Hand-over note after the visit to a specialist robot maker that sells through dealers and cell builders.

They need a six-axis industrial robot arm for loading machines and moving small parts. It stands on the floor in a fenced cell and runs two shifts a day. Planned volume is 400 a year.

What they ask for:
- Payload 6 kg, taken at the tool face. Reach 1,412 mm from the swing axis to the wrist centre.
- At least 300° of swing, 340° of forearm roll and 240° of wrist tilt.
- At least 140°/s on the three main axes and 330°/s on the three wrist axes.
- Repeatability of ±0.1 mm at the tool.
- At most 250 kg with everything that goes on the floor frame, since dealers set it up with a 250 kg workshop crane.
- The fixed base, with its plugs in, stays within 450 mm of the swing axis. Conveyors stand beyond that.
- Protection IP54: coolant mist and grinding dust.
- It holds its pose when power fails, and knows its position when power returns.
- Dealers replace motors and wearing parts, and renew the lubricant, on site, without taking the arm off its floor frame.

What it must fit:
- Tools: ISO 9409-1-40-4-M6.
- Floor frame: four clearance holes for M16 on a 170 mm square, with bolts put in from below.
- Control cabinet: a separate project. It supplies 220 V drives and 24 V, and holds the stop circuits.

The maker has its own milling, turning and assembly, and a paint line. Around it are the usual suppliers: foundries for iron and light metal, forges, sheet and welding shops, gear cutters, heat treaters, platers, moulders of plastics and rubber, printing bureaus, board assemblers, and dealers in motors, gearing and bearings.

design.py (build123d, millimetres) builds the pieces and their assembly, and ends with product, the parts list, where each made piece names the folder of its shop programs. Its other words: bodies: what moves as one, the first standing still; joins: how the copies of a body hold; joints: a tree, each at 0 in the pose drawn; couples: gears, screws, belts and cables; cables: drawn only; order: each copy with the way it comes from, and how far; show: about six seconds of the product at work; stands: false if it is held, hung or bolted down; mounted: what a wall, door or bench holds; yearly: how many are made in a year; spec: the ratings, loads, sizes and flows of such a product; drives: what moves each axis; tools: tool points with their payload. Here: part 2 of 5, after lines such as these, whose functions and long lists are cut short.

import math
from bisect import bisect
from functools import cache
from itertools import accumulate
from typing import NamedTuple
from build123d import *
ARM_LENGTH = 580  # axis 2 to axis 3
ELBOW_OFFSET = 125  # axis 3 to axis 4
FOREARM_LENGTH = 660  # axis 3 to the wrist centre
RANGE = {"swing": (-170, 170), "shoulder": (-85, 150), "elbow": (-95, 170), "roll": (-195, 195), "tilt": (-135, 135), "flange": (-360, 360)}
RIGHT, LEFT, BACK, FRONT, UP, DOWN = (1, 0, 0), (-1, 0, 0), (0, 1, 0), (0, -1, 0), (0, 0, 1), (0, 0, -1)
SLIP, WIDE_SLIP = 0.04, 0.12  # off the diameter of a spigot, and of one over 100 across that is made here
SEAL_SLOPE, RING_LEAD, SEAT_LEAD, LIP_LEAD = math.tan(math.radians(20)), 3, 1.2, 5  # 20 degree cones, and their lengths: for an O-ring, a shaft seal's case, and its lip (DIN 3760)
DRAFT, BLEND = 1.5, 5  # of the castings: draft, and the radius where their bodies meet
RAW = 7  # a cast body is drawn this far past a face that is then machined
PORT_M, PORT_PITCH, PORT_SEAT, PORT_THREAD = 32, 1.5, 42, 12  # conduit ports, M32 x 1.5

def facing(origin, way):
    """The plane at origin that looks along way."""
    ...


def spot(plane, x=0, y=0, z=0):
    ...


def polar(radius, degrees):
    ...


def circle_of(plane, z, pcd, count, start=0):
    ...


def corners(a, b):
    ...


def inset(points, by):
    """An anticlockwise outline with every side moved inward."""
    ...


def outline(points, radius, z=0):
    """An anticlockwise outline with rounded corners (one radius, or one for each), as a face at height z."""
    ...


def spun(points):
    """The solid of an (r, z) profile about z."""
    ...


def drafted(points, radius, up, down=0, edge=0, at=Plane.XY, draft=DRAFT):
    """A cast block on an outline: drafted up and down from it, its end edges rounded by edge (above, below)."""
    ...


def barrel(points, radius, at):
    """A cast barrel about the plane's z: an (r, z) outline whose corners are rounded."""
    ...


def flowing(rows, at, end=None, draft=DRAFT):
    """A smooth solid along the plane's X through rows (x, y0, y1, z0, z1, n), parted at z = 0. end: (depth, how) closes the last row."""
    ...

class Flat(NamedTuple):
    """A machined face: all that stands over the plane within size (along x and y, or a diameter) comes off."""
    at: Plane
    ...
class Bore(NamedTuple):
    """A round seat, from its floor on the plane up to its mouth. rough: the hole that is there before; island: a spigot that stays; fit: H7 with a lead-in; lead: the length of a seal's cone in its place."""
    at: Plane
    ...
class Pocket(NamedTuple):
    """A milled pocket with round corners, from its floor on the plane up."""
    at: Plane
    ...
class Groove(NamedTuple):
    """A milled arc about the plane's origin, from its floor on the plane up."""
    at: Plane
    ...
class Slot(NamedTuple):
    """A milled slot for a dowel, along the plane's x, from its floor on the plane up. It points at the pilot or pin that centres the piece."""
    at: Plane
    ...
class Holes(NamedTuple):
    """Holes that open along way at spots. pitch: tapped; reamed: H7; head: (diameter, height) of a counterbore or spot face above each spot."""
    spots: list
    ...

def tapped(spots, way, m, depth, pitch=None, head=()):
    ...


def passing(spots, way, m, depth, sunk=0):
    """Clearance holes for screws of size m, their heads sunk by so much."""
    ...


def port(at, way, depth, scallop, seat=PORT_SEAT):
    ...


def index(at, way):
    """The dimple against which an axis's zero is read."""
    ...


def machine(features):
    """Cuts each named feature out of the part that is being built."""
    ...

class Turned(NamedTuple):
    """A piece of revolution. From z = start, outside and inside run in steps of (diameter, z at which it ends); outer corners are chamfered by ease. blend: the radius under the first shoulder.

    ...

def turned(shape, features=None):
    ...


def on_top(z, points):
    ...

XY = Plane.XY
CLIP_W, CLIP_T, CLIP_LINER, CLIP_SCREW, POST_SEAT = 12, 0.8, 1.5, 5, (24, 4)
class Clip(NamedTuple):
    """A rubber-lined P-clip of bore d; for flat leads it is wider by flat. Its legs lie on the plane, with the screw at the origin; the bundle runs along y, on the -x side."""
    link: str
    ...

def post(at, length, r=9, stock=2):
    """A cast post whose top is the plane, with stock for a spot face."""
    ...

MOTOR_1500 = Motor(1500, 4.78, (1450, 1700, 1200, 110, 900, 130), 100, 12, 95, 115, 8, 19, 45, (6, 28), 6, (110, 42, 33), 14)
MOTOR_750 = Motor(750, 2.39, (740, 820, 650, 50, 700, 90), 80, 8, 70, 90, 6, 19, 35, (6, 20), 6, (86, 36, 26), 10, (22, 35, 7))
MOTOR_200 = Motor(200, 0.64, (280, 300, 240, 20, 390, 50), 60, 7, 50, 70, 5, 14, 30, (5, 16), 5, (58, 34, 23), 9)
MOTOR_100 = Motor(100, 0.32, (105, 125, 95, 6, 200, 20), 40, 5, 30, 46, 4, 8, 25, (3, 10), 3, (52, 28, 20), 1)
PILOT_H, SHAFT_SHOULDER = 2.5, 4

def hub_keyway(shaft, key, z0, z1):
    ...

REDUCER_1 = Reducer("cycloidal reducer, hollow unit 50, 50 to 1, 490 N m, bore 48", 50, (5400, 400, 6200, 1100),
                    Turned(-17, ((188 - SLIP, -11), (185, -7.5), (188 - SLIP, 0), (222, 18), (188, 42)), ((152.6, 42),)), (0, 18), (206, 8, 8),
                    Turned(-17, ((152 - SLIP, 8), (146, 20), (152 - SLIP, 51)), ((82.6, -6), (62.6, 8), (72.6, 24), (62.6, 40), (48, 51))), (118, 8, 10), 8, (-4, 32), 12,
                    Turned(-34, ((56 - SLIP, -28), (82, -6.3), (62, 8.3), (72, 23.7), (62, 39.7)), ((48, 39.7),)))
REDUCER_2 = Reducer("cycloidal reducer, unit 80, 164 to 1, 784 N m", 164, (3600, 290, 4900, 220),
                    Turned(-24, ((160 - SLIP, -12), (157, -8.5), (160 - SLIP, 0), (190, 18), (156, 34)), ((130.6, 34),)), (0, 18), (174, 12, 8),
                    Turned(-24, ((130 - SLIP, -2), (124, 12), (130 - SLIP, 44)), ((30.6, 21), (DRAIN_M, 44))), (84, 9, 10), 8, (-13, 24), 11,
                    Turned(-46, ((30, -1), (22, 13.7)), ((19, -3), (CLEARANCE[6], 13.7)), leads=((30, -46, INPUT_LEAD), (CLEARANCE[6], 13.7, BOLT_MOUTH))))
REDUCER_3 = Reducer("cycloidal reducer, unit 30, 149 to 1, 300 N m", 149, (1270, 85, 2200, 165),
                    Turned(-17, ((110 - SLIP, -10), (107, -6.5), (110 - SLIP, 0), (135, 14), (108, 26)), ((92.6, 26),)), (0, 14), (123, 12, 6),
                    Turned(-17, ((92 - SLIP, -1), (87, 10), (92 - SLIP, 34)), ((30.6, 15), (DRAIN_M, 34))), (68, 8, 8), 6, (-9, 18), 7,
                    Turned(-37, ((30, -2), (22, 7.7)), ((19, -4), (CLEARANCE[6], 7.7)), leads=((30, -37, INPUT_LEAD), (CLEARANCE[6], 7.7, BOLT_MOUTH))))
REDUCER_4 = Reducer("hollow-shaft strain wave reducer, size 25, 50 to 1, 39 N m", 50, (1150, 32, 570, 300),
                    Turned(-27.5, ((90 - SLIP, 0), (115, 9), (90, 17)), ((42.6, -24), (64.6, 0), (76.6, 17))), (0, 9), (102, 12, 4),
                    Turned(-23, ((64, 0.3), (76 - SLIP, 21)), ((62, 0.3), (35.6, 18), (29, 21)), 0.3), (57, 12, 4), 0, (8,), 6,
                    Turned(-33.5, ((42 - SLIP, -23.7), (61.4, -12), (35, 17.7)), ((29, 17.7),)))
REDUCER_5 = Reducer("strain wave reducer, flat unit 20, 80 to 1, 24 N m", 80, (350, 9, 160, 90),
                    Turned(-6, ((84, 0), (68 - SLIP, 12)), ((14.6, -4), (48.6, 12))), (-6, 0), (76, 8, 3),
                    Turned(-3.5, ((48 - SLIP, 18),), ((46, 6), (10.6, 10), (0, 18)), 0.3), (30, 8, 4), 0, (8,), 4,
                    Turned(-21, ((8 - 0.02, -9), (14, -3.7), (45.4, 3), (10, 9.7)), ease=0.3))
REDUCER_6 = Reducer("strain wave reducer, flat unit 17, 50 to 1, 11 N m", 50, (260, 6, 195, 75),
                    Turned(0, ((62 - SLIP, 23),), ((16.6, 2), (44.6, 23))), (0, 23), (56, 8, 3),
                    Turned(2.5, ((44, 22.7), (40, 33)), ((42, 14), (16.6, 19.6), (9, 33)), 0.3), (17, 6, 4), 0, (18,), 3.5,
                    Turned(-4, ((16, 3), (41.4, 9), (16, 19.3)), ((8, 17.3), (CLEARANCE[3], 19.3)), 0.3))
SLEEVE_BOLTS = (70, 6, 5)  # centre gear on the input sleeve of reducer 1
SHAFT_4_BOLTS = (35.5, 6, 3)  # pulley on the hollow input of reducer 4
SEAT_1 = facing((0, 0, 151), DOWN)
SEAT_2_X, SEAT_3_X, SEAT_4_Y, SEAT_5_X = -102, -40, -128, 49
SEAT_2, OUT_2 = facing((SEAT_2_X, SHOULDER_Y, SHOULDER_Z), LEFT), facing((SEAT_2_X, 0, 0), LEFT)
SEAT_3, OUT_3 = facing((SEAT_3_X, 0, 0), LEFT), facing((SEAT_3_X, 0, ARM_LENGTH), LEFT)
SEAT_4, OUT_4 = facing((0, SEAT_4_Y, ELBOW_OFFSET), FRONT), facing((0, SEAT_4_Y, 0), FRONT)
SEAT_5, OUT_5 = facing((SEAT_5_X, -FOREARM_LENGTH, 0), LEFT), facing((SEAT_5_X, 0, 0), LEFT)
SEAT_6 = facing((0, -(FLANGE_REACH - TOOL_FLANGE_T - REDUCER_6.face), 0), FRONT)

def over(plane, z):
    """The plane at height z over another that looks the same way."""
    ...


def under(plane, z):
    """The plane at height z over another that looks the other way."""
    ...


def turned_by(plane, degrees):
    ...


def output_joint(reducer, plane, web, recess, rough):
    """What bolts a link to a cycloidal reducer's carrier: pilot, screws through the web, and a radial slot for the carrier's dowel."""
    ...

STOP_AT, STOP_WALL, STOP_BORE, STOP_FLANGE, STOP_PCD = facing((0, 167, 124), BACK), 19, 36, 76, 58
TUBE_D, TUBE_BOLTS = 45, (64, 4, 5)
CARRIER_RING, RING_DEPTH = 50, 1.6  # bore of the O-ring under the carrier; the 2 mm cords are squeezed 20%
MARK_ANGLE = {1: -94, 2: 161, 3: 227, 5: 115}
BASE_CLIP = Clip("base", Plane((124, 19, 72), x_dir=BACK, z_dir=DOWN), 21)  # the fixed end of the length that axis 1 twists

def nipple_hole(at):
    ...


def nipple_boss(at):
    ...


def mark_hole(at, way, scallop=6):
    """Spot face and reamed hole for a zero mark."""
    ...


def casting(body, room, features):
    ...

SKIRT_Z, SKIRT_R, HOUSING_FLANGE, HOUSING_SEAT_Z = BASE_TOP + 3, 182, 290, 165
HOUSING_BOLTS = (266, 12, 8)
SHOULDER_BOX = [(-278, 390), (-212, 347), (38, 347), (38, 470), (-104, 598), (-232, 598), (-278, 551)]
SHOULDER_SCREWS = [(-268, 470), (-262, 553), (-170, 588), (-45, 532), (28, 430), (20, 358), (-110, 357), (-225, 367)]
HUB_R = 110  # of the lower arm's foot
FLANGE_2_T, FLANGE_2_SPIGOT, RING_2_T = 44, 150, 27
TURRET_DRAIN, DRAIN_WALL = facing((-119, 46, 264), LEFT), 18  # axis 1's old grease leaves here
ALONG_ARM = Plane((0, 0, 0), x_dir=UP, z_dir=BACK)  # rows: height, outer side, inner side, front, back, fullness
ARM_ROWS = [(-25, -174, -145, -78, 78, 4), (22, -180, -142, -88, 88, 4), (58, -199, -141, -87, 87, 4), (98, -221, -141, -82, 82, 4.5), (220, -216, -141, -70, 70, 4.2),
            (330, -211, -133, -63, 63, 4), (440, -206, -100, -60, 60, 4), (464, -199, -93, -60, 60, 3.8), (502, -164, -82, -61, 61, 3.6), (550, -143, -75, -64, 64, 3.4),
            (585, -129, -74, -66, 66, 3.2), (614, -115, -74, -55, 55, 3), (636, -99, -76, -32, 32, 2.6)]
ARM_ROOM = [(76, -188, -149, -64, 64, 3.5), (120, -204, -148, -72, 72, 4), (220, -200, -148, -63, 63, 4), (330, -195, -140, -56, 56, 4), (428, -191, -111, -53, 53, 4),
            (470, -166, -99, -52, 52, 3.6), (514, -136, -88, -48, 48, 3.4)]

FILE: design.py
HUB_RIM_X, HUB_CUP_X, HUB_X, WEB_2 = -125, -141, -180, 18
HEAD_R, HEAD_X, WEB_3 = 72, -70, 14
CHANNEL_SLOPE = 2.4  # the cable channel's face leans inward
CHANNEL = facing((-207.5, 0, 277), (-math.cos(math.radians(CHANNEL_SLOPE)), 0, math.sin(math.radians(CHANNEL_SLOPE))))
ARM_COVER, ARM_WINDOW = (82, 332), (50, 296)
ARM_COVER_SCREWS = [(x, 76 * k) for x in (-33, 33) for k in range(-2, 3)]
ARM_CLIPS = [Clip("lower arm", Plane(spot(CHANNEL, 9, y, -49), x_dir=BACK, z_dir=CHANNEL.z_dir), 16) for y in (60, -100)]  # on posts inside the arm
ARM_EARTH = Plane(spot(CHANNEL, 12, 92, -49), x_dir=CHANNEL.y_dir, z_dir=CHANNEL.z_dir)
STUB_R, STUB_SEAT, STUB_BORE = 22, 50, 28  # each conduit port is the end of a cast stub on the arm's back, so that a spanner goes round its gland
STUB_L = {"lower port": 66, "upper port": 56}
# The elbow's stop lies inside its bell: the nose of a steel ring, which is keyed into the elbow housing, runs in a groove of the arm's head and meets an aluminium block at -96 and at +171 degrees.
# Each block is seated in the groove's iron end. It bears 1250 N m unharmed, against the drive's peak of 750. A run-away at full speed and torque (60 J with the rotor) crushes it by 3.5 mm
# and ends within 3.5 degrees, at under 2400 N m, which ring, key and groove bear; the block is then changed
STOP_3_R, STOP_3_GROOVE, STOP_3_DOG = 60.5, (13, 13), 75  # the groove's radius, its width and depth, and the dog's angle in the elbow
STOP_3_ANGLES = [STOP_3_DOG - end - over for end, over in zip(RANGE["elbow"][::-1], (1, -1))]  # of the dog in the arm, where it meets each block
STOP_3_FLOOR, BUFFER_3_SPAN = facing((HEAD_X - STOP_3_GROOVE[1], 0, ARM_LENGTH), RIGHT), 24  # the groove runs on by so many degrees
CAP_T, CAP_SCREW = 2, 3
FOOT_CAP, HEAD_CAP = (122, 113), (104, 94)  # diameter, screw circle
FOOT_CAP_SEAT, HEAD_CAP_SEAT = over(OUT_2, REDUCER_2.face + WEB_2 + 13), over(OUT_3, REDUCER_3.face + WEB_3 + 9)
ARM_CORES = {"foot": (OUT_2, [(95, 10), (95, 36), (24, 36), (24, 66), (49, 66), (49, 112)]), "head": (OUT_3, [(18, 18), (18, 52), (39, 52), (39, 125)])}

ARM_CUTS = {
    "hub rim": Flat(facing((HUB_RIM_X, 0, 0), RIGHT), 2 * HUB_R + 10),
    "hub cup": Bore(facing((HUB_CUP_X, 0, 0), RIGHT), 196, HUB_RIM_X - HUB_CUP_X, 48),
    **{f"foot {name}": cut for name, cut in output_joint(REDUCER_2, OUT_2, WEB_2, 5, 48).items()},
    "head face": Flat(facing((HEAD_X, 0, ARM_LENGTH), RIGHT), 2 * HEAD_R + 10),
    **{f"head {name}": cut for name, cut in output_joint(REDUCER_3, OUT_3, WEB_3, 4, 36).items()},
    "foot cap seat": Bore(FOOT_CAP_SEAT, FOOT_CAP[0] + 1, 26, 98),
    "foot screw seat": Bore(over(OUT_2, REDUCER_2.face + WEB_2), 104, 13, 48),
    "foot cap screws": tapped(circle_of(FOOT_CAP_SEAT, 0, FOOT_CAP[1], 3, 90), LEFT, CAP_SCREW, 7),
    "head cap seat": Bore(HEAD_CAP_SEAT, HEAD_CAP[0] + 1, 58, 78),
    "head screw seat": Bore(over(OUT_3, REDUCER_3.face + WEB_3), 84, 9, 36),
    "head cap screws": tapped(circle_of(HEAD_CAP_SEAT, 0, HEAD_CAP[1], 3, 90), LEFT, CAP_SCREW, 7),
    "channel face": Flat(CHANNEL, (150, 410)),
    "cover screws": tapped([spot(CHANNEL, *p) for p in ARM_COVER_SCREWS], CHANNEL.z_dir, 4, 9),
    **{f"clip screw {k + 1}": clip.thread() for k, clip in enumerate(ARM_CLIPS)},
    "earth screw": tapped([ARM_EARTH.origin], CHANNEL.z_dir, 4, 8.5, head=POST_SEAT),
    "stop groove": Groove(STOP_3_FLOOR, STOP_3_R, STOP_3_GROOVE[0], (STOP_3_ANGLES[0] - BUFFER_3_SPAN, STOP_3_ANGLES[1] + BUFFER_3_SPAN), STOP_3_GROOVE[1]),
    "lower port": port((-197, 78, 63), (-4, 7, -4), 22, 9, STUB_SEAT),
    "upper port": port((-167, 61, 483), (-4, 7, 6), 22, 9, STUB_SEAT),
    "zero mark 2": mark_hole((-135, *polar(HUB_R - 1.5, MARK_ANGLE[2])), (0, *polar(1, MARK_ANGLE[2]))),
    "zero mark 3": mark_hole(Vector(-80, 0, ARM_LENGTH) + Vector(0, *polar(HEAD_R - 1.5, MARK_ANGLE[3])), (0, *polar(1, MARK_ANGLE[3] - 7)), 16),  # it leans, to fit under the mill's spindle
}


def stub(name, profile):
    return barrel(profile, 0, facing(ARM_CUTS[name].spots[0], ARM_CUTS[name].way))


@cache
def arm_body():
    with BuildPart() as body:
        add(flowing(ARM_ROWS, ALONG_ARM))
        add(barrel([(HUB_R, -HUB_RIM_X - RAW), (HUB_R, 150), (74, -HUB_X - 3), (1, -HUB_X + 4)], 8, facing((0, 0, 0), LEFT)))
        fillet(body.edges(Select.NEW), BLEND)
        add(barrel([(HEAD_R, -HEAD_X - RAW), (HEAD_R, 90), (52, 106)], 8, facing((0, 0, ARM_LENGTH), LEFT)))
        fillet(body.edges(Select.NEW), BLEND - 1)
        add(drafted([(118, -200), (215, -198), (215, -143), (118, -143)], 6, 77, 77, 2, ALONG_ARM))  # pads on the front and the back, which meet the buffers
        add([stub(name, [(STUB_R + 1, -length), (STUB_R, 2.5)]) for name, length in STUB_L.items()])
    return body.part


@cache
def arm_room():
    with BuildPart() as room:
        add(flowing(ARM_ROOM, ALONG_ARM, (8, "flat")))
        add([stub(name, [(PORT_M / 2 + 1, -length), (PORT_M / 2 + 0.5, -PORT_THREAD - 6), (STUB_BORE / 2, -PORT_THREAD - 2)]) for name, length in STUB_L.items()])
        add([post(clip.at, length) for clip, length in zip(ARM_CLIPS, (17, 36))] + [post(ARM_EARTH, 15)], mode=Mode.SUBTRACT)
        with BuildSketch(CHANNEL.offset(-22)):
            SlotOverall(ARM_WINDOW[1], ARM_WINDOW[0], rotation=90)
        extrude(amount=22 + 30)
        for plane, profile in ARM_CORES.values():
            add(barrel(profile, 0, plane))
    return room.part


def make_lower_arm():
    return casting(arm_body(), arm_room(), ARM_CUTS)


# ---------------------------------------------------------------- belt drives, HTD 5M, 9 wide
BELT_PITCH, BELT_W, BELT_BACK, BELT_LAND = 5, 9, 1.17, 0.57
BELT_TOOTH = [(0.55, 1.9), (1.3, 1.1), (1.55, 0)]  # half a tooth: along the belt, depth under the land
BELT_4, BELT_5 = (32, 20, 52), (22, 20, 80)  # teeth of the driven pulley, the motor's pulley and the belt


def pitch_radius(teeth):
    return teeth * BELT_PITCH / (2 * math.pi)


def centres(belt):
    """Distance between the pulleys of a taut belt."""
    r1, r2, c = pitch_radius(belt[0]), pitch_radius(belt[1]), 100
    for _ in range(8):
        a = math.asin((r1 - r2) / c)
        c = (belt[2] * BELT_PITCH - r1 * (math.pi + 2 * a) - r2 * (math.pi - 2 * a)) / (2 * math.cos(a))
    return c


# ---------------------------------------------------------------- elbow housing
ELBOW_LEFT, ELBOW_RIGHT, ELBOW_FRONT, ELBOW_BACK, CASE_FRONT, ELBOW_WALL = -67, 150, -144, 78, -112, 6
BARREL_R, BELL_R, NOSE_R, CHIN_R = 68, 77, 70, 99
FACE_ON = Plane((0, 0, 0), x_dir=RIGHT, z_dir=FRONT)  # its x, y are the link's x, z
ELBOW_CASE = [(-58, 14), (107, 14), (107, 166), (50, 227), (-36, 229), (-81, 171)]
ELBOW_CASE_R, ELBOW_RIM = 24, 15
ELBOW_REAR = facing((0, ELBOW_BACK, 0), BACK)
ELBOW_SCREWS = [(-54, 62), (40, 23), (97, 66), (96, 158), (10, 218), (-69, 160)]  # x, z
FLANGE_3_T, FLANGE_3_SPIGOT, RING_3_T = 36, 106, 24
DOG_3_AT = turned_by(over(SEAT_3, REDUCER_3.flange[1]), -STOP_3_DOG)
DOG_3_KEY = (95, 40)  # how far the dog's key reaches from axis 3, and its width
KEY_3_FLOOR = DOG_3_AT.offset(-0.5)
BARREL_END, BARREL_PCD = facing((ELBOW_RIGHT, 0, 0), RIGHT), 121
BELT_4_ANGLE, MOTOR_4_Y, PLATE_4_T = 45, -62, 5
BELT_4_AT = Plane((0, MOTOR_4_Y, ELBOW_OFFSET), x_dir=(polar(1, BELT_4_ANGLE)[0], 0, polar(1, BELT_4_ANGLE)[1]), z_dir=FRONT)
MOTOR_4_AT = BELT_4_AT.shift_origin(spot(BELT_4_AT, centres(BELT_4)))
PLATE_4_EARS = [(-20, -42), (-20, 42)]
ELBOW_PORT, ELBOW_NIPPLE = Vector(-67, -75, 109), facing((105, -20, 146), RIGHT)
GUARD_AT, GUARD_SCREWS = facing((0, -77, ELBOW_OFFSET), BACK), [(-22, 44), (22, 44)]  # the guard of belt 4; x, and down from axis 4
ELBOW_CLIP = Clip("elbow housing", Plane((48, -59, 70), x_dir=DOWN, z_dir=BACK), 16)
ROLL_CLIP = Clip("elbow housing", Plane((0, ELBOW_BACK, 39), x_dir=DOWN, z_dir=BACK), 11)  # the fixed end of the length that axis 4 twists

ELBOW_CUTS = {
    "bell face": Flat(facing((ELBOW_LEFT, 0, 0), LEFT), 2 * (BELL_R + BLEND + 2)),
    "drive 3 seat": Bore(over(SEAT_3, -FLANGE_3_T), 137, 3.5, FLANGE_3_SPIGOT - 6),
    "drive 3 pilot": Bore(over(SEAT_3, -FLANGE_3_T - 7), FLANGE_3_SPIGOT, 7, FLANGE_3_SPIGOT - 6, True),
    "drive 3 screws": tapped(REDUCER_3.case_spots(SEAT_3, -FLANGE_3_T), LEFT, REDUCER_3.bolts[2], 17.5),
    "key seat": Pocket(KEY_3_FLOOR.shift_origin(spot(KEY_3_FLOOR, DOG_3_KEY[0] - 19)), (39, DOG_3_KEY[1]), 5.5, 19),
    "key relief": Pocket(KEY_3_FLOOR.shift_origin(spot(KEY_3_FLOOR, 63)), (19, DOG_3_KEY[1] + 12), 5.5, 19),
    "barrel face": Flat(BARREL_END, 2 * BARREL_R + 10),
    "barrel cover screws": tapped(circle_of(BARREL_END, 0, BARREL_PCD, 4, 45), RIGHT, 4, 10),
    "nose face": Flat(facing((0, ELBOW_FRONT, ELBOW_OFFSET), FRONT), 2 * NOSE_R + 10),
    "reducer 4 seat": Bore(SEAT_4, 118, SEAT_4_Y - ELBOW_FRONT, 84),
    "reducer 4 pilot": Bore(over(SEAT_4, -29), 90, 29, 84, True),
    "reducer 4 screws": tapped(REDUCER_4.case_spots(SEAT_4, 0), FRONT, REDUCER_4.bolts[2], 12.5),
    "rear face": Flat(facing((13, ELBOW_BACK, 121), BACK), (200, 226)),
    "rear cover screws": tapped([Vector(x, ELBOW_BACK, z) for x, z in ELBOW_SCREWS], BACK, 4, 8.5),
    "motor plate screws": tapped([spot(MOTOR_4_AT, *p, PLATE_4_T) for p in PLATE_4_EARS], BACK, 5, 13, head=(24, 4)),
    "guard screws": tapped([spot(GUARD_AT, *p) for p in GUARD_SCREWS], BACK, 4, 10),
    "clip screw": ELBOW_CLIP.thread(),
    "roll clip screw": ROLL_CLIP.thread(()),
    "conduit port": port(ELBOW_PORT, LEFT, 16, 10),
    "gauge port": tapped([Vector(85, CASE_FRONT + 1.5, 131)], FRONT, 10, 10, 1, (17, 3)),  # for the leak test
    "grease nipple": nipple_hole(ELBOW_NIPPLE),
    "index 3": index((ELBOW_LEFT + 6, *polar(BELL_R + 0.5, MARK_ANGLE[3])), (0, *polar(1, MARK_ANGLE[3]))),
    "index 4": index((0, ELBOW_FRONT + 4, ELBOW_OFFSET + NOSE_R + 0.5), UP),
}


def chin(by):
    """What lies outside the cone that leads from the nose down to the barrel, moved in by so much."""
    start = CHIN_R - 1.4 * by
    return spun([(start - 10, 10), (start + 90, -90), (start + 90, 10)]).moved(facing((0, CASE_FRONT, ELBOW_OFFSET), FRONT).location)


@cache
def elbow_body():
    along = facing((0, 0, 0), RIGHT)
    with BuildPart() as body:
        add(drafted(ELBOW_CASE, ELBOW_CASE_R, -CASE_FRONT, ELBOW_BACK + RAW, (14, 0), FACE_ON, 1))
        add(chin(0), mode=Mode.SUBTRACT)
        add(barrel([(BELL_R, ELBOW_LEFT - RAW), (BELL_R, -4), (BARREL_R + 1, 10), (BARREL_R, ELBOW_RIGHT + RAW)], 12, along))
        fillet(body.edges(Select.NEW), BLEND)
        add(barrel([(NOSE_R + 2.5, 5), (NOSE_R, RAW - ELBOW_FRONT)], 0, facing((0, 0, ELBOW_OFFSET), FRONT)))
        fillet(body.edges(Select.NEW), BLEND / 2)
        add(drafted([(116, 52), (143, 52), (143, BARREL_R + 4), (116, BARREL_R + 4)], 3, 30, 30, 2, FACE_ON))  # pad on the barrel
    return body.part


@cache
def elbow_room():
    along, seat = facing((0, 0, 0), RIGHT), SEAT_3_X + FLANGE_3_T
    with BuildPart() as room:
        add(drafted(inset(ELBOW_CASE, ELBOW_WALL), ELBOW_CASE_R - ELBOW_WALL, -CASE_FRONT - 8, ELBOW_BACK - 14, (8, 4), FACE_ON, 1))
        add(chin(ELBOW_WALL), mode=Mode.SUBTRACT)
        extrude(outline(inset(ELBOW_CASE, ELBOW_RIM + 2), 12).moved(FACE_ON.offset(15 - ELBOW_BACK).location), amount=-15 - RAW)
        add(barrel([(BELL_R - 1.5, ELBOW_LEFT - RAW), (BELL_R - 1.5, -3), (BARREL_R - 1, 13), (BARREL_R - 1, seat + RING_3_T)], 0, along), mode=Mode.SUBTRACT)  # the bell round drive 3
        add(drafted([(58, -42), (DOG_3_KEY[0] + 7, -29), (DOG_3_KEY[0] + 7, 29), (58, 42)], 10, 18, 6, (0, 3), KEY_3_FLOOR), mode=Mode.SUBTRACT)  # wall round the dog's key
        add(drafted(corners(17, 9), 5, RAW + 1, 14, at=ROLL_CLIP.at.shift_origin(spot(ROLL_CLIP.at, 9))), mode=Mode.SUBTRACT)  # tab on the rim
        add(barrel([(70, ELBOW_LEFT - RAW), (70, seat - 3), (FLANGE_3_SPIGOT / 2 - 3, seat - 3), (FLANGE_3_SPIGOT / 2 - 3, seat + 5), (FLANGE_3_SPIGOT / 2 + 1, seat + 6.5),
                    (FLANGE_3_SPIGOT / 2 + 1, seat + RING_3_T), (BARREL_R - ELBOW_WALL, seat + RING_3_T + 3), (BARREL_R - ELBOW_WALL, ELBOW_RIGHT - 22), (54, ELBOW_RIGHT - 14), (54, ELBOW_RIGHT + RAW)], 0, along))
        for ear in PLATE_4_EARS:  # posts of the motor plate
            add(barrel([(8, PLATE_4_T - 3), (11, 46)], 0, MOTOR_4_AT.shift_origin(spot(MOTOR_4_AT, *ear))), mode=Mode.SUBTRACT)
        add(barrel([(24, -1), (21, 12)], 0, facing(ELBOW_PORT, RIGHT)), mode=Mode.SUBTRACT)
        add(nipple_boss(ELBOW_NIPPLE), mode=Mode.SUBTRACT)
        add([post(GUARD_AT.shift_origin(spot(GUARD_AT, *p)), 30, 6.5, 0) for p in GUARD_SCREWS] + [post(ELBOW_CLIP.at, 48, 6.5)], mode=Mode.SUBTRACT)
        add(barrel([(8, -11), (10, 0)], 0, facing(ELBOW_CUTS["gauge port"].spots[0], FRONT)), mode=Mode.SUBTRACT)
        add(barrel([(42, -30), (42, 3), (56, 3), (56, SEAT_4_Y - ELBOW_FRONT + RAW)], 0, SEAT_4))
    return room.part


def make_elbow_housing():
    return casting(elbow_body(), elbow_room(), ELBOW_CUTS)


# ---------------------------------------------------------------- forearm
ALONG_FOREARM = Plane((0, 0, 0), x_dir=FRONT, z_dir=UP)  # rows: forward, left, right, below, above, fullness
ROOT_Y, ROOT_T, ROOT_PILOT, ROOT_BOLTS = -163, 14, 80, (118, 6, 6)
ROOT_DOWEL, ROOT_SLOT_DEPTH = 6, 9  # the pilot centres the forearm, and the hub's dowel only clocks it, in a radial slot
FORK_HALF, FORK_GAP, FORK_R, FORK_ROOT = 56, 74, 50, -565
FOREARM_ROWS = [(170, -67, 67, -67, 67, 2), (184, -66, 66, -66, 66, 2), (218, -55, 55, -55, 55, 2), (265, -52, 52, -52, 52, 2.3), (340, -58, 58, -54, 54, 3), (410, -72, 72, -56, 56, 4),
                (480, -80, 80, -54, 54, 5), (600, -80, 80, -51, 51, 5), (FOREARM_LENGTH + FORK_R, -80, 80, -FORK_R, FORK_R, 5)]
FOREARM_ROOM = [(180, -35, 35, -35, 35, 2), (206, -38, 38, -38, 38, 2), (236, -46, 46, -46, 46, 2.1), (265, -46, 46, -46, 46, 2.3), (340, -50, 50, -48, 48, 3), (410, -50, 49, -50, 50, 4),
                (462, -48, 34, -48, 48, 4), (-FORK_ROOT - 7, -48, 34, -46, 46, 4)]
ROOT = facing((0, ROOT_Y, 0), FRONT)
ROOT_SPOTS = circle_of(ROOT, 0, *ROOT_BOLTS[:2], 30)
MOTOR_5_X, PLATE_5_T, PLATE_5_SLIDE = 45, 5, 3
BELT_5_AT = Plane((MOTOR_5_X, -FOREARM_LENGTH, 0), x_dir=BACK, z_dir=RIGHT)
MOTOR_5_AT = BELT_5_AT.shift_origin(spot(BELT_5_AT, centres(BELT_5)))
PLATE_5, PLATE_5_SCREWS = (56, 68), corners(14, 29)
FORK_WINDOW, CHEEK_POCKET, CHEEK_POCKET_Y, CHEEK_WEB = (72, 47), (48, 58), 73, 6
FORK_COVER_SPAN, FORK_COVER_R, FORK_COVER_H = 170, 47.5, 25
FORK_SCREWS = [(57, -39), (57, 39), (192, -32), (192, 32)]  # back from axis 5, height
FORK_NOSE_SCREW, FORK_COVER_FRONT = (-46, 0), -2.5  # an M3, between the rim and the seat of reducer 5; the centre of the cover's round nose
CHEEKS = [Plane((side * FORK_HALF, -FOREARM_LENGTH, 0), x_dir=BACK, z_dir=(side, 0, 0)) for side in (1, -1)]
JOURNAL_D, JOURNAL_FLANGE, JOURNAL_SUNK, JOURNAL_BOLTS = 44, 64, 6, (54, 4, 4)
# Motor 6 has two flat high-flex leads, which lie on each other and cross axis 5 as a clock spring: 360 mm of them, between a drum that turns with the tilt housing and a closed cup on the left cheek.
# From +135 to -135 degrees they wind from 2.1 turns (mean radius 27, of 30 that the cup allows) to 2.9 (20, of 18.5 that the drum allows), and never flex tighter than 10 thicknesses
LEAD_T, LEAD_CORES = 1.3, 6
DRUM_D, CUP_D, CUP_WALL, CUP_FLOOR, CUP_H, CUP_SCREWS = 27, 68, 1.5, 4.5, 13.5, [(39.5, -10), (39.5, 10)]
LEAD_SLOT, LEAD_BEND, LEAD_ANGLE = 3.2, 8, 270  # width of the leads' ways out of the cup and into the drum; the radius with which they enter the drum, and where
# Under the left cover: the end of the length that axis 4 twists, and the fixed end of the spiral that axis 5 winds
FOREARM_CLIP = Clip("forearm", Plane(spot(CHEEKS[1], 144, 34), x_dir=DOWN, z_dir=LEFT), ROLL_CLIP.d)
TILT_CLIP = Clip("forearm", Plane(spot(CHEEKS[1], 74, 33.5), x_dir=DOWN, z_dir=LEFT), 2, 7)


def bolt_pocket(at):
    """The pocket in the root's cone for the head of the screw at that spot."""
    way = Vector(0, 0, math.copysign(1, at.Z)) if abs(at.X) < 1 else Vector(math.copysign(1, at.X), 0, 0)
    return Pocket(Plane(at + Vector(0, -ROOT_T - 20, 0) - way * 6.5, x_dir=BACK, z_dir=way), (40, 21.5), 4.5, 28)


FOREARM_CUTS = {
    "root face": Flat(under(ROOT, 0), 2 * NOSE_R + 10),
    "root pilot": Bore(under(ROOT, 5), ROOT_PILOT, 5, 70, True),
    "root screws": passing(ROOT_SPOTS, BACK, ROOT_BOLTS[2], ROOT_T + 1),
    "root dowel": Slot(Plane(spot(ROOT, ROOT_BOLTS[0] / 2, 0, ROOT_SLOT_DEPTH), x_dir=ROOT.x_dir, z_dir=BACK), ROOT_DOWEL, ROOT_SLOT_DEPTH),
    "right cheek": Flat(CHEEKS[0].shift_origin(spot(CHEEKS[0], 150)), (420, 130)),
    "reducer 5 seat": Bore(under(SEAT_5, 0), 85, FORK_HALF - SEAT_5_X, 38),
    "reducer 5 pilot": Bore(under(SEAT_5, 14), 68, 14, 38, True),
    "reducer 5 screws": tapped(REDUCER_5.case_spots(SEAT_5, 0), RIGHT, REDUCER_5.bolts[2], 7.5),
    "motor plate seat": Pocket(MOTOR_5_AT, (PLATE_5[0] + 2 * PLATE_5_SLIDE + 2, PLATE_5[1] + 1), 6, FORK_HALF - MOTOR_5_X),
    "motor plate screws": tapped([spot(MOTOR_5_AT, *p) for p in PLATE_5_SCREWS], RIGHT, 4, 9.5),
    "right cover screws": tapped([spot(CHEEKS[0], *p) for p in FORK_SCREWS], RIGHT, 4, 10),
    "right nose screw": tapped([spot(CHEEKS[0], *FORK_NOSE_SCREW)], RIGHT, 3, 9),
    "left cheek": Flat(CHEEKS[1].shift_origin(spot(CHEEKS[1], 150)), (420, 130)),
    "journal seat": Bore(over(CHEEKS[1], -JOURNAL_SUNK), JOURNAL_FLANGE + 1, JOURNAL_SUNK, 38),
    "journal pilot": Bore(over(CHEEKS[1], -JOURNAL_SUNK - 15), JOURNAL_D, 15, 38, True),
    "journal screws": tapped(circle_of(CHEEKS[1], -JOURNAL_SUNK, *JOURNAL_BOLTS[:2], 45), LEFT, JOURNAL_BOLTS[2], 8.2),
    "left cover screws": tapped([spot(CHEEKS[1], *p) for p in FORK_SCREWS], LEFT, 4, 10),
    "left nose screw": tapped([spot(CHEEKS[1], *FORK_NOSE_SCREW)], LEFT, 3, 9),
    "clip screws": tapped([FOREARM_CLIP.at.origin, TILT_CLIP.at.origin], LEFT, CLIP_SCREW, 10),
    "cup screws": tapped([spot(CHEEKS[1], *p) for p in CUP_SCREWS], LEFT, 3, 11),
    "index 5": index(Vector(FORK_GAP / 2 + 6, -FOREARM_LENGTH, 0) + Vector(0, *polar(FORK_R, MARK_ANGLE[5])), (0, *polar(1, MARK_ANGLE[5]))),
    **{f"bolt pocket {k + 1}": bolt_pocket(at) for k, at in enumerate(ROOT_SPOTS)},
}


@cache
def forearm_body():
    with BuildPart() as body:
        add(flowing(FOREARM_ROWS, ALONG_FOREARM, (FORK_R, "barrel")))
        add(barrel([(NOSE_R, -RAW), (NOSE_R, ROOT_T - 1), (NOSE_R - 9, ROOT_T + 5)], 3, ROOT))
        gap = [(-FORK_GAP / 2, -FOREARM_LENGTH - 100), (FORK_GAP / 2, -FOREARM_LENGTH - 100), (FORK_GAP / 2, FORK_ROOT), (-FORK_GAP / 2, FORK_ROOT)]
        add(Solid.make_loft([outline(inset(gap, -grow), 28 + grow, z).outer_wire() for z, grow in ((-60, 1.6), (0, 0), (60, 1.6))], ruled=True), mode=Mode.SUBTRACT)
    return body.part


@cache
def forearm_room():
    with BuildPart() as room:
        add(flowing(FOREARM_ROOM, ALONG_FOREARM, (8, "flat")))
        add(barrel([(36.5, -RAW), (36.5, 24)], 0, ROOT))
        with BuildSketch(MOTOR_5_AT.offset(-MOTOR_5_X)):
            RectangleRounded(*FORK_WINDOW, 8)
            with Locations((-centres(BELT_5), 0)):
                Circle(19)
        extrude(amount=FORK_HALF + 30, both=True)
        with BuildSketch(MOTOR_5_AT.offset(2)):  # the motor plate's seat is cast in
            RectangleRounded(PLATE_5[0] + 2 * PLATE_5_SLIDE - 2, PLATE_5[1] - 3, 5)
        extrude(amount=36)
        for cheek in CHEEKS:
            with BuildSketch(cheek.offset(FORK_GAP / 2 + CHEEK_WEB - FORK_HALF)):
                with Locations((CHEEK_POCKET_Y, 0)):
                    RectangleRounded(*CHEEK_POCKET, 14)
            extrude(amount=40)
    return room.part


def make_forearm():
    return casting(forearm_body(), forearm_room(), FOREARM_CUTS)

# ---------------------------------------------------------------- tilt housing
TILT_HALF, TILT_HUB_R, TILT_BARREL_R, TILT_POCKET, TILT_BACK = 35, 40, 34.5, 44, 70
FLANGE_6_T, TILT_SPIGOT = 8, 3
TILT_FRONT = over(SEAT_6, -FLANGE_6_T)
TILT_ROWS = [(0, -31, 31, -31, 31, 3.5), (35, -30, 30, -30, 30, 4), (TILT_BACK, -28, 28, -28, 28, 4.5)]  # the tail round motor 6
WRIST_BEARING = (40, 52, 7)  # 61808-2RS
TILT_LEFT = facing((-TILT_HALF, 0, 0), LEFT)
GUIDE_BORE, LEAD_WAY = 39.8, (7, 13)  # seat of the lead guide; depth and width of the groove along which motor 6's leads slide in
TILT_PAD = Plane((0, -25, 40.5))  # on the barrel; its blanked thread takes a clamp for the tool's cable

TILT_CUTS = {
    "right face": Flat(facing((TILT_HALF, 0, 0), RIGHT), 2 * TILT_HUB_R + 6),
    "reducer 5 pilot": Bore(under(OUT_5, REDUCER_5.face), REDUCER_5.pilot, TILT_HALF - SEAT_5_X + REDUCER_5.face, 0, True),
    "reducer 5 screws": passing(REDUCER_5.output_spots(OUT_5, REDUCER_5.face), RIGHT, REDUCER_5.output_bolts[2], 9),
    "left face": Flat(TILT_LEFT, 2 * TILT_HUB_R + 6),
    "bearing seat": Bore(over(TILT_LEFT, -WRIST_BEARING[2]), WRIST_BEARING[1] - 0.01, WRIST_BEARING[2], 34, True),
    "inner ring relief": Bore(over(TILT_LEFT, -WRIST_BEARING[2] - 0.6), 46, 0.6, 34),
    "guide seat": Bore(over(TILT_LEFT, TILT_POCKET / 2 - TILT_HALF - 2), GUIDE_BORE, TILT_HALF - TILT_POCKET / 2 - WRIST_BEARING[2] + 1.4, 34, True),
    "screw seat": Bore(over(OUT_5, REDUCER_5.face + 4.5), 39.5, 6),
    "front face": Flat(TILT_FRONT, 2 * TILT_BARREL_R + 16),
    "nose spigot": Bore(over(TILT_FRONT, -TILT_SPIGOT), 82, TILT_SPIGOT, fit=True, island=62 - SLIP),
    "nose screws": tapped(REDUCER_6.case_spots(SEAT_6, -FLANGE_6_T), FRONT, REDUCER_6.bolts[2], 9.5),
    "lead groove": Pocket(TILT_FRONT.shift_origin(spot(TILT_FRONT, -TILT_POCKET / 2)).offset(-23), (2 * LEAD_WAY[0], LEAD_WAY[1]), 5.5, 23),
    "zero mark 5": mark_hole((24, *polar(TILT_HUB_R - 1.5, MARK_ANGLE[5])), (0, *polar(1, MARK_ANGLE[5]))),
    "pad thread": tapped([TILT_PAD.origin], UP, 4, 8),
}


@cache
def tilt_body():
    with BuildPart() as body:
        add(barrel([(TILT_HUB_R, -TILT_HALF - RAW), (TILT_HUB_R, TILT_HALF + RAW)], 0, facing((0, 0, 0), RIGHT)))
        add(barrel([(TILT_BARREL_R, -TILT_FRONT.origin.length + 1), (TILT_BARREL_R, RAW)], 0, TILT_FRONT))
        fillet(body.edges(Select.NEW), 2)
        add(flowing(TILT_ROWS, Plane((0, 0, 0), x_dir=BACK, z_dir=UP), (10, "flat")))
        add(drafted(corners(9, 10), 3, 13, edge=1.5, at=TILT_PAD.offset(-13), draft=5))
        add(drafted(corners(TILT_BACK, TILT_BACK - 0.05), 0, 45, 45), mode=Mode.INTERSECT)  # draft on the tail's end
    return body.part


@cache
def tilt_room():
    with BuildPart() as room:
        with BuildSketch(TILT_FRONT.offset(RAW)):
            RectangleRounded(TILT_POCKET, TILT_POCKET, 5)
        extrude(amount=-RAW - sum(MOTOR_100.lengths) - 3)
        add(barrel([(17, -20), (17, RAW)], 0, TILT_LEFT))
    return room.part


def make_tilt_housing():
    return casting(tilt_body(), tilt_room(), TILT_CUTS)


# ---------------------------------------------------------------- cast covers: the joint face is z = 0
COVER_WALL, COVER_STOCK, SPOT_STOCK = 4, 3, 1.6
SHOULDER_COVER_H, SHOULDER_LOBE_H, SHOULDER_BAND = 90, 60, 19
SHOULDER_CROWN = [(-228, 418), (-186, 384), (6, 384), (6, 446), (-118, 549), (-202, 549), (-228, 522)]
SHOULDER_CAP = [(-300, 412), (-62, 412), (-62, 620), (-300, 620)]  # what stands higher than the lobe
ELBOW_COVER_H, BARREL_COVER_H = 46, 31
ELBOW_COVER_OUTLINE = [(x, -z) for x, z in inset(ELBOW_CASE, 1.4)][::-1]
FORK_COVER_OUTLINE = [(x + (FORK_COVER_SPAN if x > 0 else FORK_COVER_FRONT), y) for x, y in corners(FORK_COVER_R, FORK_COVER_R)]


def cover_cuts(size, centre, spots, m, seat):
    return {"joint face": Flat(facing((*centre, 0), DOWN), size), "screws": passing(on_top(seat, spots), UP, m, seat, SPOT_STOCK)}


SHOULDER_COVER_CUTS = cover_cuts((330, 264), (-120, 472), SHOULDER_SCREWS, 5, 11)
ELBOW_COVER_CUTS = cover_cuts((200, 226), (13, -121), [(x, -z) for x, z in ELBOW_SCREWS], 4, 8)
BARREL_COVER_CUTS = cover_cuts(2 * BARREL_R + 10, (0, 0), [polar(BARREL_PCD / 2, 45 + 90 * k) for k in range(4)], 4, 8)
FORK_COVER_CUTS = cover_cuts((FORK_COVER_SPAN + 2 * FORK_COVER_R + 10, 105), (FORK_COVER_SPAN / 2, 0), FORK_SCREWS, 4, 8)
FORK_COVER_CUTS["nose screw"] = passing(on_top(8, [FORK_NOSE_SCREW]), UP, 3, 8, SPOT_STOCK)


def notches(shell, screws, wall):
    """The recess for each screw's head, open to the rim. With a wall, the boss round it."""
    rim, r, out = shell(0).faces().sort_by(Axis.Z)[0].outer_wire(), screws.head[0] / 2 + 1 + wall, []
    low = -COVER_STOCK - 2 if wall else screws.spots[0].Z + SPOT_STOCK
    for at in screws.spots:
        way = rim.closest_points((at.X, at.Y, -COVER_STOCK))[0] - Vector(at.X, at.Y, -COVER_STOCK)
        out.append(drafted([(-r, -r), (30, -r), (30, r), (-r, r)], r - 0.5, 95, at=Plane((at.X, at.Y, low), x_dir=way, z_dir=UP), draft=-3))
    return out


def screw_seats(features):
    return {name: cut for name, cut in features.items() if isinstance(cut, Holes)}


def cover_shape(shell, features, wall=0):
    """A cover's outside or, with its wall, its hollow."""
    with BuildPart() as shape:
        add(shell(wall))
        for screws in screw_seats(features).values():
            add(notches(shell, screws, wall), mode=Mode.SUBTRACT)
    return shape.part


@cache
def shoulder_cover_shell(wall):
    rim = inset(SHOULDER_BOX, 1.7 + wall)
    low, high, lobe = -COVER_STOCK - bool(wall), SHOULDER_COVER_H - wall, SHOULDER_LOBE_H - wall
    with BuildPart() as shell:
        loft([outline(inset(rim, -0.1), 14 - wall, low), outline(inset(rim, 0.6), 14 - wall, SHOULDER_BAND - wall / 3), outline(inset(SHOULDER_CROWN, wall / 2), 36 - wall, high)], ruled=True)
        fillet(shell.faces().sort_by(Axis.Z)[-1].edges(), 14 - wall)
        with BuildPart(mode=Mode.SUBTRACT):  # the step down to the lobe
            with Locations((-120, 470, lobe)):
                Box(400, 400, 60, align=(Align.CENTER, Align.CENTER, Align.MIN))
            add(drafted(inset(SHOULDER_CAP, 0.65 * wall), 40 - wall, 45, at=XY.offset(lobe - 1), draft=25), mode=Mode.SUBTRACT)
    return shell.part


@cache
def elbow_cover_shell(wall):
    low = COVER_STOCK + bool(wall)
    return drafted(inset(ELBOW_COVER_OUTLINE, wall), 30 - wall, ELBOW_COVER_H - wall + low, edge=18 - wall, at=XY.offset(-low), draft=6)


@cache
def barrel_cover_shell(wall):
    r, high = BARREL_R - wall, BARREL_COVER_H - wall
    return barrel([(r, -COVER_STOCK - bool(wall)), (r - 0.4, 6 - wall / 4), (r - 13, high - 0.01), (1, high)], 6 - wall, XY)


@cache
def fork_cover_shell(wall):
    low = COVER_STOCK + bool(wall)
    with BuildPart() as shell:
        with BuildSketch(XY.offset(-low)):
            with Locations(((FORK_COVER_SPAN + FORK_COVER_FRONT) / 2, 0)):
                SlotCenterToCenter(FORK_COVER_SPAN - FORK_COVER_FRONT, 2 * (FORK_COVER_R - wall))
        extrude(amount=FORK_COVER_H - wall + low, taper=2)
        fillet(shell.faces().sort_by(Axis.Z)[-1].edges(), 20 - wall)
    return shell.part


def cover(shell, features):
    return casting(cover_shape(shell, features), cover_shape(shell, features, COVER_WALL), features)


def make_shoulder_cover():
    return cover(shoulder_cover_shell, SHOULDER_COVER_CUTS)


def make_elbow_cover():
    return cover(elbow_cover_shell, ELBOW_COVER_CUTS)


def make_barrel_cover():
    return cover(barrel_cover_shell, BARREL_COVER_CUTS)


def make_fork_cover():
    return cover(fork_cover_shell, FORK_COVER_CUTS)


# ---------------------------------------------------------------- drive 1: spur stage and its housing
MODULE, CENTRE_TEETH, PINION_TEETH, BACKLASH = 1.25, 92, 28, 0.08
GEAR_CENTRES = MODULE * (CENTRE_TEETH + PINION_TEETH) / 2
HOUSING_TOP, HOUSING_CEILING, HOUSING_R = 212, 196, 110
MOTOR_1_AT = Plane((0, GEAR_CENTRES, HOUSING_TOP), x_dir=BACK, z_dir=DOWN)
# Motor 1 closes the grease room: its own oil seal runs on its shaft, behind the pinion and the keyway, and an O-ring lies under its spigot. So it lifts out with its pinion on
MOTOR_1_PILOT, MOTOR_1_RING = PILOT_H + RING_DEPTH, 65
TUBE_SEAL = (TUBE_D, 62, 8)
STOP_DOG = Turned(-43, ((20, -5), (STOP_BORE - SLIP, 0), (STOP_FLANGE, 14)), blend=3)
STOP_DOG_CUTS = {"screws": passing(circle_of(XY, STOP_DOG.end, STOP_PCD, 2), UP, 10, STOP_DOG.end),
                 "flat": Pocket(Plane((0, -32, -0.5)), (STOP_FLANGE, 20), 5.5, STOP_DOG.end + 0.5)}  # it clears the turret's skirt
LUG_1_R, LUG_1 = 126, [(112, 11.5, 8.2), (132, 12, 8.7), (150, 12.5, 20)]  # the lug's circle, and its sections: height, half its length, half its width
HOUSING_STOCK = 2  # the flange's underside stays as cast, round the reducer's seat and the screws' spot faces
HOUSING_DRAIN = Plane((-52, TURRET_DRAIN.origin.Y, HOUSING_TOP))
BRACKET_T, BRACKET_HALF, BRACKET_SCREWS = 3, 20, [(-12, -16), (12, -16)]
SWING_CLIP_Z = 455  # the turning end of the length that axis 1 twists
SWING_CLIP = Clip("turret", Plane((-BASE_CLIP.centre.Z, BASE_CLIP.centre.X, SWING_CLIP_Z), x_dir=FRONT, z_dir=RIGHT), BASE_CLIP.d)
BRACKET_AT = Plane((SWING_CLIP.at.origin.X, -55, HOUSING_TOP), x_dir=FRONT, z_dir=UP)

GEAR_HOUSING_CUTS = {
    "reducer face": Bore(SEAT_1, 224, HOUSING_STOCK, 180),
    "reducer pilot": Bore(over(SEAT_1, -19), 188, 19, 180, True, lead=RING_LEAD),
    "turret spigot": Bore(over(SEAT_1, -18), HOUSING_FLANGE + 14, 18 + HOUSING_STOCK, fit=True, island=HOUSING_FLANGE - WIDE_SLIP),
    "reducer screws": tapped(REDUCER_1.case_spots(SEAT_1, 0), DOWN, REDUCER_1.bolts[2], 19.5),
    "turret screws": passing(circle_of(XY, SEAT_1.origin.Z, *HOUSING_BOLTS[:2], 15), DOWN, HOUSING_BOLTS[2], 18, HOUSING_STOCK),
    "motor face": Flat(facing((0, 0, HOUSING_TOP), UP), 250),
    "turret face": Bore(XY.offset(HOUSING_SEAT_Z), HOUSING_FLANGE + 16, 3, island=247),
    "spigot lead-in": Bore(XY.offset(HOUSING_SEAT_Z - 1), HOUSING_FLANGE + 2, 1, fit=True, island=HOUSING_FLANGE - WIDE_SLIP),
    "motor pilot": Bore(under(MOTOR_1_AT, MOTOR_1_PILOT), MOTOR_750.pilot, MOTOR_1_PILOT, 0, True),
    "pinion room": Bore(under(MOTOR_1_AT, 39), 44, 39 - MOTOR_1_PILOT),
    "motor screws": tapped(MOTOR_750.bolts(MOTOR_1_AT), UP, MOTOR_750.screw, 9.5),
    "seal seat": Bore(XY.offset(HOUSING_TOP - TUBE_SEAL[2]), TUBE_SEAL[1], TUBE_SEAL[2], 0, True, lead=SEAT_LEAD),
    "tube way": Bore(XY.offset(HOUSING_CEILING - 1), 50, HOUSING_TOP - TUBE_SEAL[2] - HOUSING_CEILING + 1),
    "grease outlet": tapped([HOUSING_DRAIN.origin], UP, 10, 18, 1),
    "bracket screws": tapped([spot(BRACKET_AT, *p) for p in BRACKET_SCREWS], UP, 5, 10.5),
}


@cache
def gear_housing_body():
    low, rim, top = SEAT_1.origin.Z - HOUSING_STOCK, HOUSING_SEAT_Z + 2.5, HOUSING_TOP + RAW
    with BuildPart() as body:
        add(barrel([(HOUSING_FLANGE / 2 + 3, low), (HOUSING_FLANGE / 2 + 2.4, rim - 0.1), (HOUSING_R + 1, rim), (HOUSING_R, top)], 2, XY))
        add(drafted(corners(43, 42), 14, top - rim + 1, at=Plane((0, GEAR_CENTRES, rim - 1)), draft=1))  # seat of motor 1
        loft([outline([(LUG_1_R + x, y) for x, y in corners(long, wide)], 3, z) for z, long, wide in LUG_1], ruled=True)  # lug of the swing stop
    return body.part


@cache
def gear_housing_room():
    return barrel([(91.5, SEAT_1.origin.Z - RAW - 1), (90, HOUSING_CEILING - 5), (85, HOUSING_CEILING)], 4, XY)


def make_gear_housing():
    return casting(gear_housing_body(), gear_housing_room(), GEAR_HOUSING_CUTS)


def involute_gear(teeth, z):
    """The outline of a spur gear at height z, with a tooth on +x."""
    pitch = MODULE * teeth / 2
    base, root, tip = pitch * math.cos(math.radians(20)), pitch - 1.25 * MODULE, pitch + MODULE

    def flank(r, k, side):
        roll = [math.tan(a) - a for a in (math.radians(20), math.acos(min(base / r, 1)))]
        half = (math.pi * MODULE / 2 - BACKLASH) / (2 * pitch) + roll[0] - roll[1]
        return (*polar(r, 360 * k / teeth + side * math.degrees(half)), z)

    edges = []
    for k in range(teeth):
        up, down = ([flank(r, k, side) for r in (root, pitch, tip)] for side in (-1, 1))
        edges += [Edge.make_three_point_arc(*up), Edge.make_line(up[-1], down[-1]), Edge.make_three_point_arc(*down[::-1]), Edge.make_line(down[0], flank(root, k + 1, -1))]
    return Face(Wire(edges))


def toothed(blank, teeth, z0, features):
    """A blank whose last step, from z0 on, is hobbed."""
    with BuildPart() as gear:
        add(turned(blank, features))
        with BuildSketch(XY.offset(z0)):
            Circle(MODULE * (teeth + 6) / 2)
            add(involute_gear(teeth, 0), mode=Mode.SUBTRACT)
        extrude(amount=blank.end - z0, mode=Mode.SUBTRACT)
    return gear.part


CENTRE_GEAR = Turned(0, ((MODULE * (CENTRE_TEETH + 2), 14),), ((56, 14),), 0.4)
CENTRE_GEAR_CUTS = {"sleeve screws": passing(circle_of(XY, 8.5, *SLEEVE_BOLTS[:2]), UP, SLEEVE_BOLTS[2], 8.5, 5.5)}
PINION = Turned(SHAFT_SHOULDER, ((30, 17), (MODULE * (PINION_TEETH + 2), 35.5)), ((MOTOR_750.shaft, 35.5),), 0.4)
TUBE_L = 140
CABLE_TUBE = Turned(-6, ((76, 0), (TUBE_D - SLIP, TUBE_L)), ((38, TUBE_L),), leads=((TUBE_D - SLIP, TUBE_L, LIP_LEAD),))
CABLE_TUBE_CUTS = {"screws": passing(circle_of(XY, -6, *TUBE_BOLTS[:2], 45), DOWN, TUBE_BOLTS[2], 6)}


def keyed(piece, motor, shape):
    with BuildPart() as hub:
        add(piece)
        add(hub_keyway(motor.shaft, motor.key, shape.start, shape.end), mode=Mode.SUBTRACT)
    return hub.part


def make_centre_gear():
    return toothed(CENTRE_GEAR, CENTRE_TEETH, 0, CENTRE_GEAR_CUTS)


def make_pinion():
    return keyed(toothed(PINION, PINION_TEETH, PINION.outside[0][1], {}), MOTOR_750, PINION)


def make_stop_dog():
    return turned(STOP_DOG, STOP_DOG_CUTS)


def make_cable_tube():
    return turned(CABLE_TUBE, CABLE_TUBE_CUTS)


# ---------------------------------------------------------------- motor flanges of axes 2, 3 and 6
INPUT_SEAL = (30, 47, 7)
MOTOR_FLANGE_2 = Turned(-50, ((FLANGE_2_SPIGOT - WIDE_SLIP, -FLANGE_2_T), (190, 0)), ((MOTOR_1500.pilot, -46.5), (INPUT_SEAL[1], -34), (36, -26), (160, 0)),
                        leads=((160, 0, RING_LEAD), (INPUT_SEAL[1], -46.5, SEAT_LEAD)))
MOTOR_FLANGE_3 = Turned(-41, ((FLANGE_3_SPIGOT - WIDE_SLIP, -FLANGE_3_T), (135, 0)), ((MOTOR_750.pilot, -37.5), (INPUT_SEAL[1], -25), (36, -19), (110, 0)),
                        leads=((110, 0, RING_LEAD), (INPUT_SEAL[1], -37.5, SEAT_LEAD)))
MOTOR_FLANGE_6 = Turned(-FLANGE_6_T, ((62 - SLIP, 0),), ((MOTOR_100.pilot, 0),))


def flange_cuts(shape, reducer, motor, seat, thread, inlet=()):
    cuts = {"reducer screws": passing(reducer.case_spots(XY, -seat), DOWN, reducer.bolts[2], seat), "motor screws": tapped(motor.bolts(XY, shape.start), DOWN, motor.screw, thread)}
    if inlet:
        cuts["grease inlet"] = tapped(on_top(shape.start, [inlet]), DOWN, 8, shape.inside[-2][1] - shape.start + 2, 1)
    return cuts


MOTOR_FLANGE_2_CUTS = flange_cuts(MOTOR_FLANGE_2, REDUCER_2, MOTOR_1500, FLANGE_2_T, 15, (-63, 0))
MOTOR_FLANGE_3_CUTS = flange_cuts(MOTOR_FLANGE_3, REDUCER_3, MOTOR_750, FLANGE_3_T, 14, (0, -46))
MOTOR_FLANGE_6_CUTS = flange_cuts(MOTOR_FLANGE_6, REDUCER_6, MOTOR_100, FLANGE_6_T, 9.5)


def make_motor_flange_2():
    return turned(MOTOR_FLANGE_2, MOTOR_FLANGE_2_CUTS)


def make_motor_flange_3():
    return turned(MOTOR_FLANGE_3, MOTOR_FLANGE_3_CUTS)


def make_motor_flange_6():
    return turned(MOTOR_FLANGE_6, MOTOR_FLANGE_6_CUTS)


# ---------------------------------------------------------------- dog of the elbow's stop, about axis 3
DOG_3_RING, DOG_3_T, DOG_3_KEY_T = (108.2, 136), 9, 15  # bore and outside of the ring, which lies on reducer 3's flange under its screws; its thickness, and that of key and saddle
DOG_3_NOSE, DOG_3_H = (11, 13), 28  # the nose's width, half its angle, and its height
DOG_3_CUTS = {
    "bore": Bore(under(XY, DOG_3_KEY_T + 0.5), DOG_3_RING[0], DOG_3_KEY_T + 0.5, DOG_3_RING[0] - 5, True),
    "head room": Bore(facing((REDUCER_3.bolts[0] / 2, 0, 6.5), DOWN), 11, 6.5),  # over the one screw that lies under the nose
    "screws": passing(circle_of(XY, 0, *REDUCER_3.bolts[:2])[1:], DOWN, REDUCER_3.bolts[2], DOG_3_T + 0.5),
    "screw face": Groove(XY.offset(DOG_3_T), REDUCER_3.bolts[0] / 2, 23, (33, 327), DOG_3_H + 1 - DOG_3_T),
}


def dog_3_foot(grow=0):
    """Ring and key."""
    r, half, end = DOG_3_RING[1] / 2 + grow, (DOG_3_KEY[1] - WIDE_SLIP) / 2 + grow, DOG_3_KEY[0] + grow
    with BuildSketch() as foot:
        Circle(r)
        add(outline([(0, -half), (end, -half), (end, half), (0, half)], 6 + grow))
        if grow < 9.5:
            fillet([v for v in foot.vertices() if v.X > 0 and abs(math.hypot(v.X, v.Y) - r) < 1e-4], 9.5 - grow)
    return foot.face()


def dog_3_nose(grow=0):
    wide, half = DOG_3_NOSE
    outer, inner = ([polar(STOP_3_R + side * wide / 2, side * angle) for angle in (-half, 0, half)] for side in (1, -1))
    rim = Wire([Edge.make_three_point_arc(*outer), Edge.make_line(outer[-1], inner[0]), Edge.make_three_point_arc(*inner), Edge.make_line(inner[-1], outer[0])])
    return Face(rim.offset_2d(grow) if grow else rim)


def make_elbow_dog():
    with BuildPart() as dog:
        extrude(dog_3_foot(), amount=DOG_3_KEY_T)
        extrude(dog_3_nose(), amount=DOG_3_H)
        machine(DOG_3_CUTS)
    return dog.part


# ---------------------------------------------------------------- pulleys
GROOVE_DEPTH, GROOVE_R, GROOVE_FLANK, TIP_R = 2.16, 1.56, 6, 0.48  # HTD 5M: depth, radius of the bottom, lean of each flank, radius of the tips


def pulley_od(teeth):
    return round(2 * (pitch_radius(teeth) - BELT_LAND), 2)


PULLEY_4 = Turned(-3, ((56, 1.5), (pulley_od(BELT_4[0]), 12.5)), ((42, 0), (29, 12.5)), 0.3)
PULLEY_4_CUTS = {"screws": passing(circle_of(XY, 12.5, *SHAFT_4_BOLTS[:2]), UP, SHAFT_4_BOLTS[2], 12.5)}
MOTOR_PULLEY_4 = Turned(SHAFT_SHOULDER, ((24, 18.5), (36, 20), (pulley_od(BELT_4[1]), 31)), ((MOTOR_200.shaft, 31),), 0.3)
PULLEY_5 = Turned(-1.5, ((39, 2), (pulley_od(BELT_5[0]), 12.5)), ((14.5, 0), (MOTOR_100.shaft, 12.5)), 0.3)
MOTOR_PULLEY_5 = Turned(SHAFT_SHOULDER, ((16, 13.5), (36, 15), (pulley_od(BELT_5[1]), 25.5)), ((MOTOR_100.shaft, 25.5),), 0.3)


def groove_side(teeth, off=0):
    """Where bottom, flank, tip and land meet on the +y side of the groove on +x, or so far off its wall."""
    rim, along, across = pulley_od(teeth) / 2, Vector(polar(1, GROOVE_FLANK)), Vector(polar(1, GROOVE_FLANK + 90))
    middle = Vector(rim - GROOVE_DEPTH + GROOVE_R, 0)
    tip = middle + across * (GROOVE_R + TIP_R)
    tip += along * (math.sqrt((rim - TIP_R) ** 2 - tip.dot(across) ** 2) - tip.dot(along))
    return [(at.X, at.Y) for at in (middle + across * (GROOVE_R - off), tip - across * (TIP_R + off), tip.normalized() * (rim + off))]


def belt_groove(teeth):
    bottom, flank, land = groove_side(teeth)
    with BuildSketch() as groove:
        with BuildLine():
            RadiusArc(flank, land, -TIP_R)
            Line(bottom, flank)
            Polyline(land, (land[0] + 1, land[1]), (land[0] + 1, 0))
            mirror(about=Plane.XZ)
            ThreePointArc(bottom, (pulley_od(teeth) / 2 - GROOVE_DEPTH, 0), (bottom[0], -bottom[1]))
        make_face()
    return groove.sketch


def pulley(blank, teeth, features=None):
    """A blank whose last step is grooved for the belt, with a groove on +x."""
    z0 = blank.outside[-2][1]
    with BuildPart() as wheel:
        add(turned(blank, features))
        with BuildSketch(XY.offset(z0)):
            with PolarLocations(0, teeth):
                add(belt_groove(teeth))
        extrude(amount=blank.end - z0, mode=Mode.SUBTRACT)
    return wheel.part


def make_pulley_4():
    return pulley(PULLEY_4, BELT_4[0], PULLEY_4_CUTS)


def make_motor_pulley_4():
    return keyed(pulley(MOTOR_PULLEY_4, BELT_4[1]), MOTOR_200, MOTOR_PULLEY_4)


def make_pulley_5():
    return keyed(pulley(PULLEY_5, BELT_5[0]), MOTOR_100, PULLEY_5)


def make_motor_pulley_5():
    return keyed(pulley(MOTOR_PULLEY_5, BELT_5[1]), MOTOR_100, MOTOR_PULLEY_5)


def belt_point(belt, s, out):
    """The point that lies s along the pitch line, anticlockwise from the driven pulley's -x side, and so far outside it. The motor lies at +x."""
    r1, r2, c = pitch_radius(belt[0]), pitch_radius(belt[1]), centres(belt)
    a = math.asin((r1 - r2) / c)
    s %= belt[2] * BELT_PITCH
    side, s = (-1, s) if s < belt[2] * BELT_PITCH / 2 else (1, belt[2] * BELT_PITCH - s)
    wrap, run = r1 * (math.pi / 2 + a), c * math.cos(a)
    if s < wrap:
        return -(r1 + out) * math.cos(s / r1), side * (r1 + out) * math.sin(s / r1)
    if s < wrap + run:
        return (r1 + out) * math.sin(a) + (s - wrap) * math.cos(a), side * ((r1 + out) * math.cos(a) - (s - wrap) * math.sin(a))
    t = math.pi / 2 - a - (s - wrap - run) / r2
    return c + (r2 + out) * math.cos(t), side * (r2 + out) * math.sin(t)


def make_belt(belt):
    tooth = [(-u, deep) for u, deep in BELT_TOOTH[::-1]] + BELT_TOOTH
    inside = [belt_point(belt, k * BELT_PITCH + u, -BELT_LAND - deep) for k in range(belt[2]) for u, deep in tooth]
    with BuildPart() as loop:
        with BuildSketch():
            with BuildLine():
                for x, teeth in ((0, belt[0]), (centres(belt), belt[1])):
                    CenterArc((x, 0), pitch_radius(teeth) + BELT_BACK, 0, 360)
            make_hull()
            Polygon(*inside, align=None, mode=Mode.SUBTRACT)
        extrude(amount=BELT_W / 2, both=True)
    return loop.part
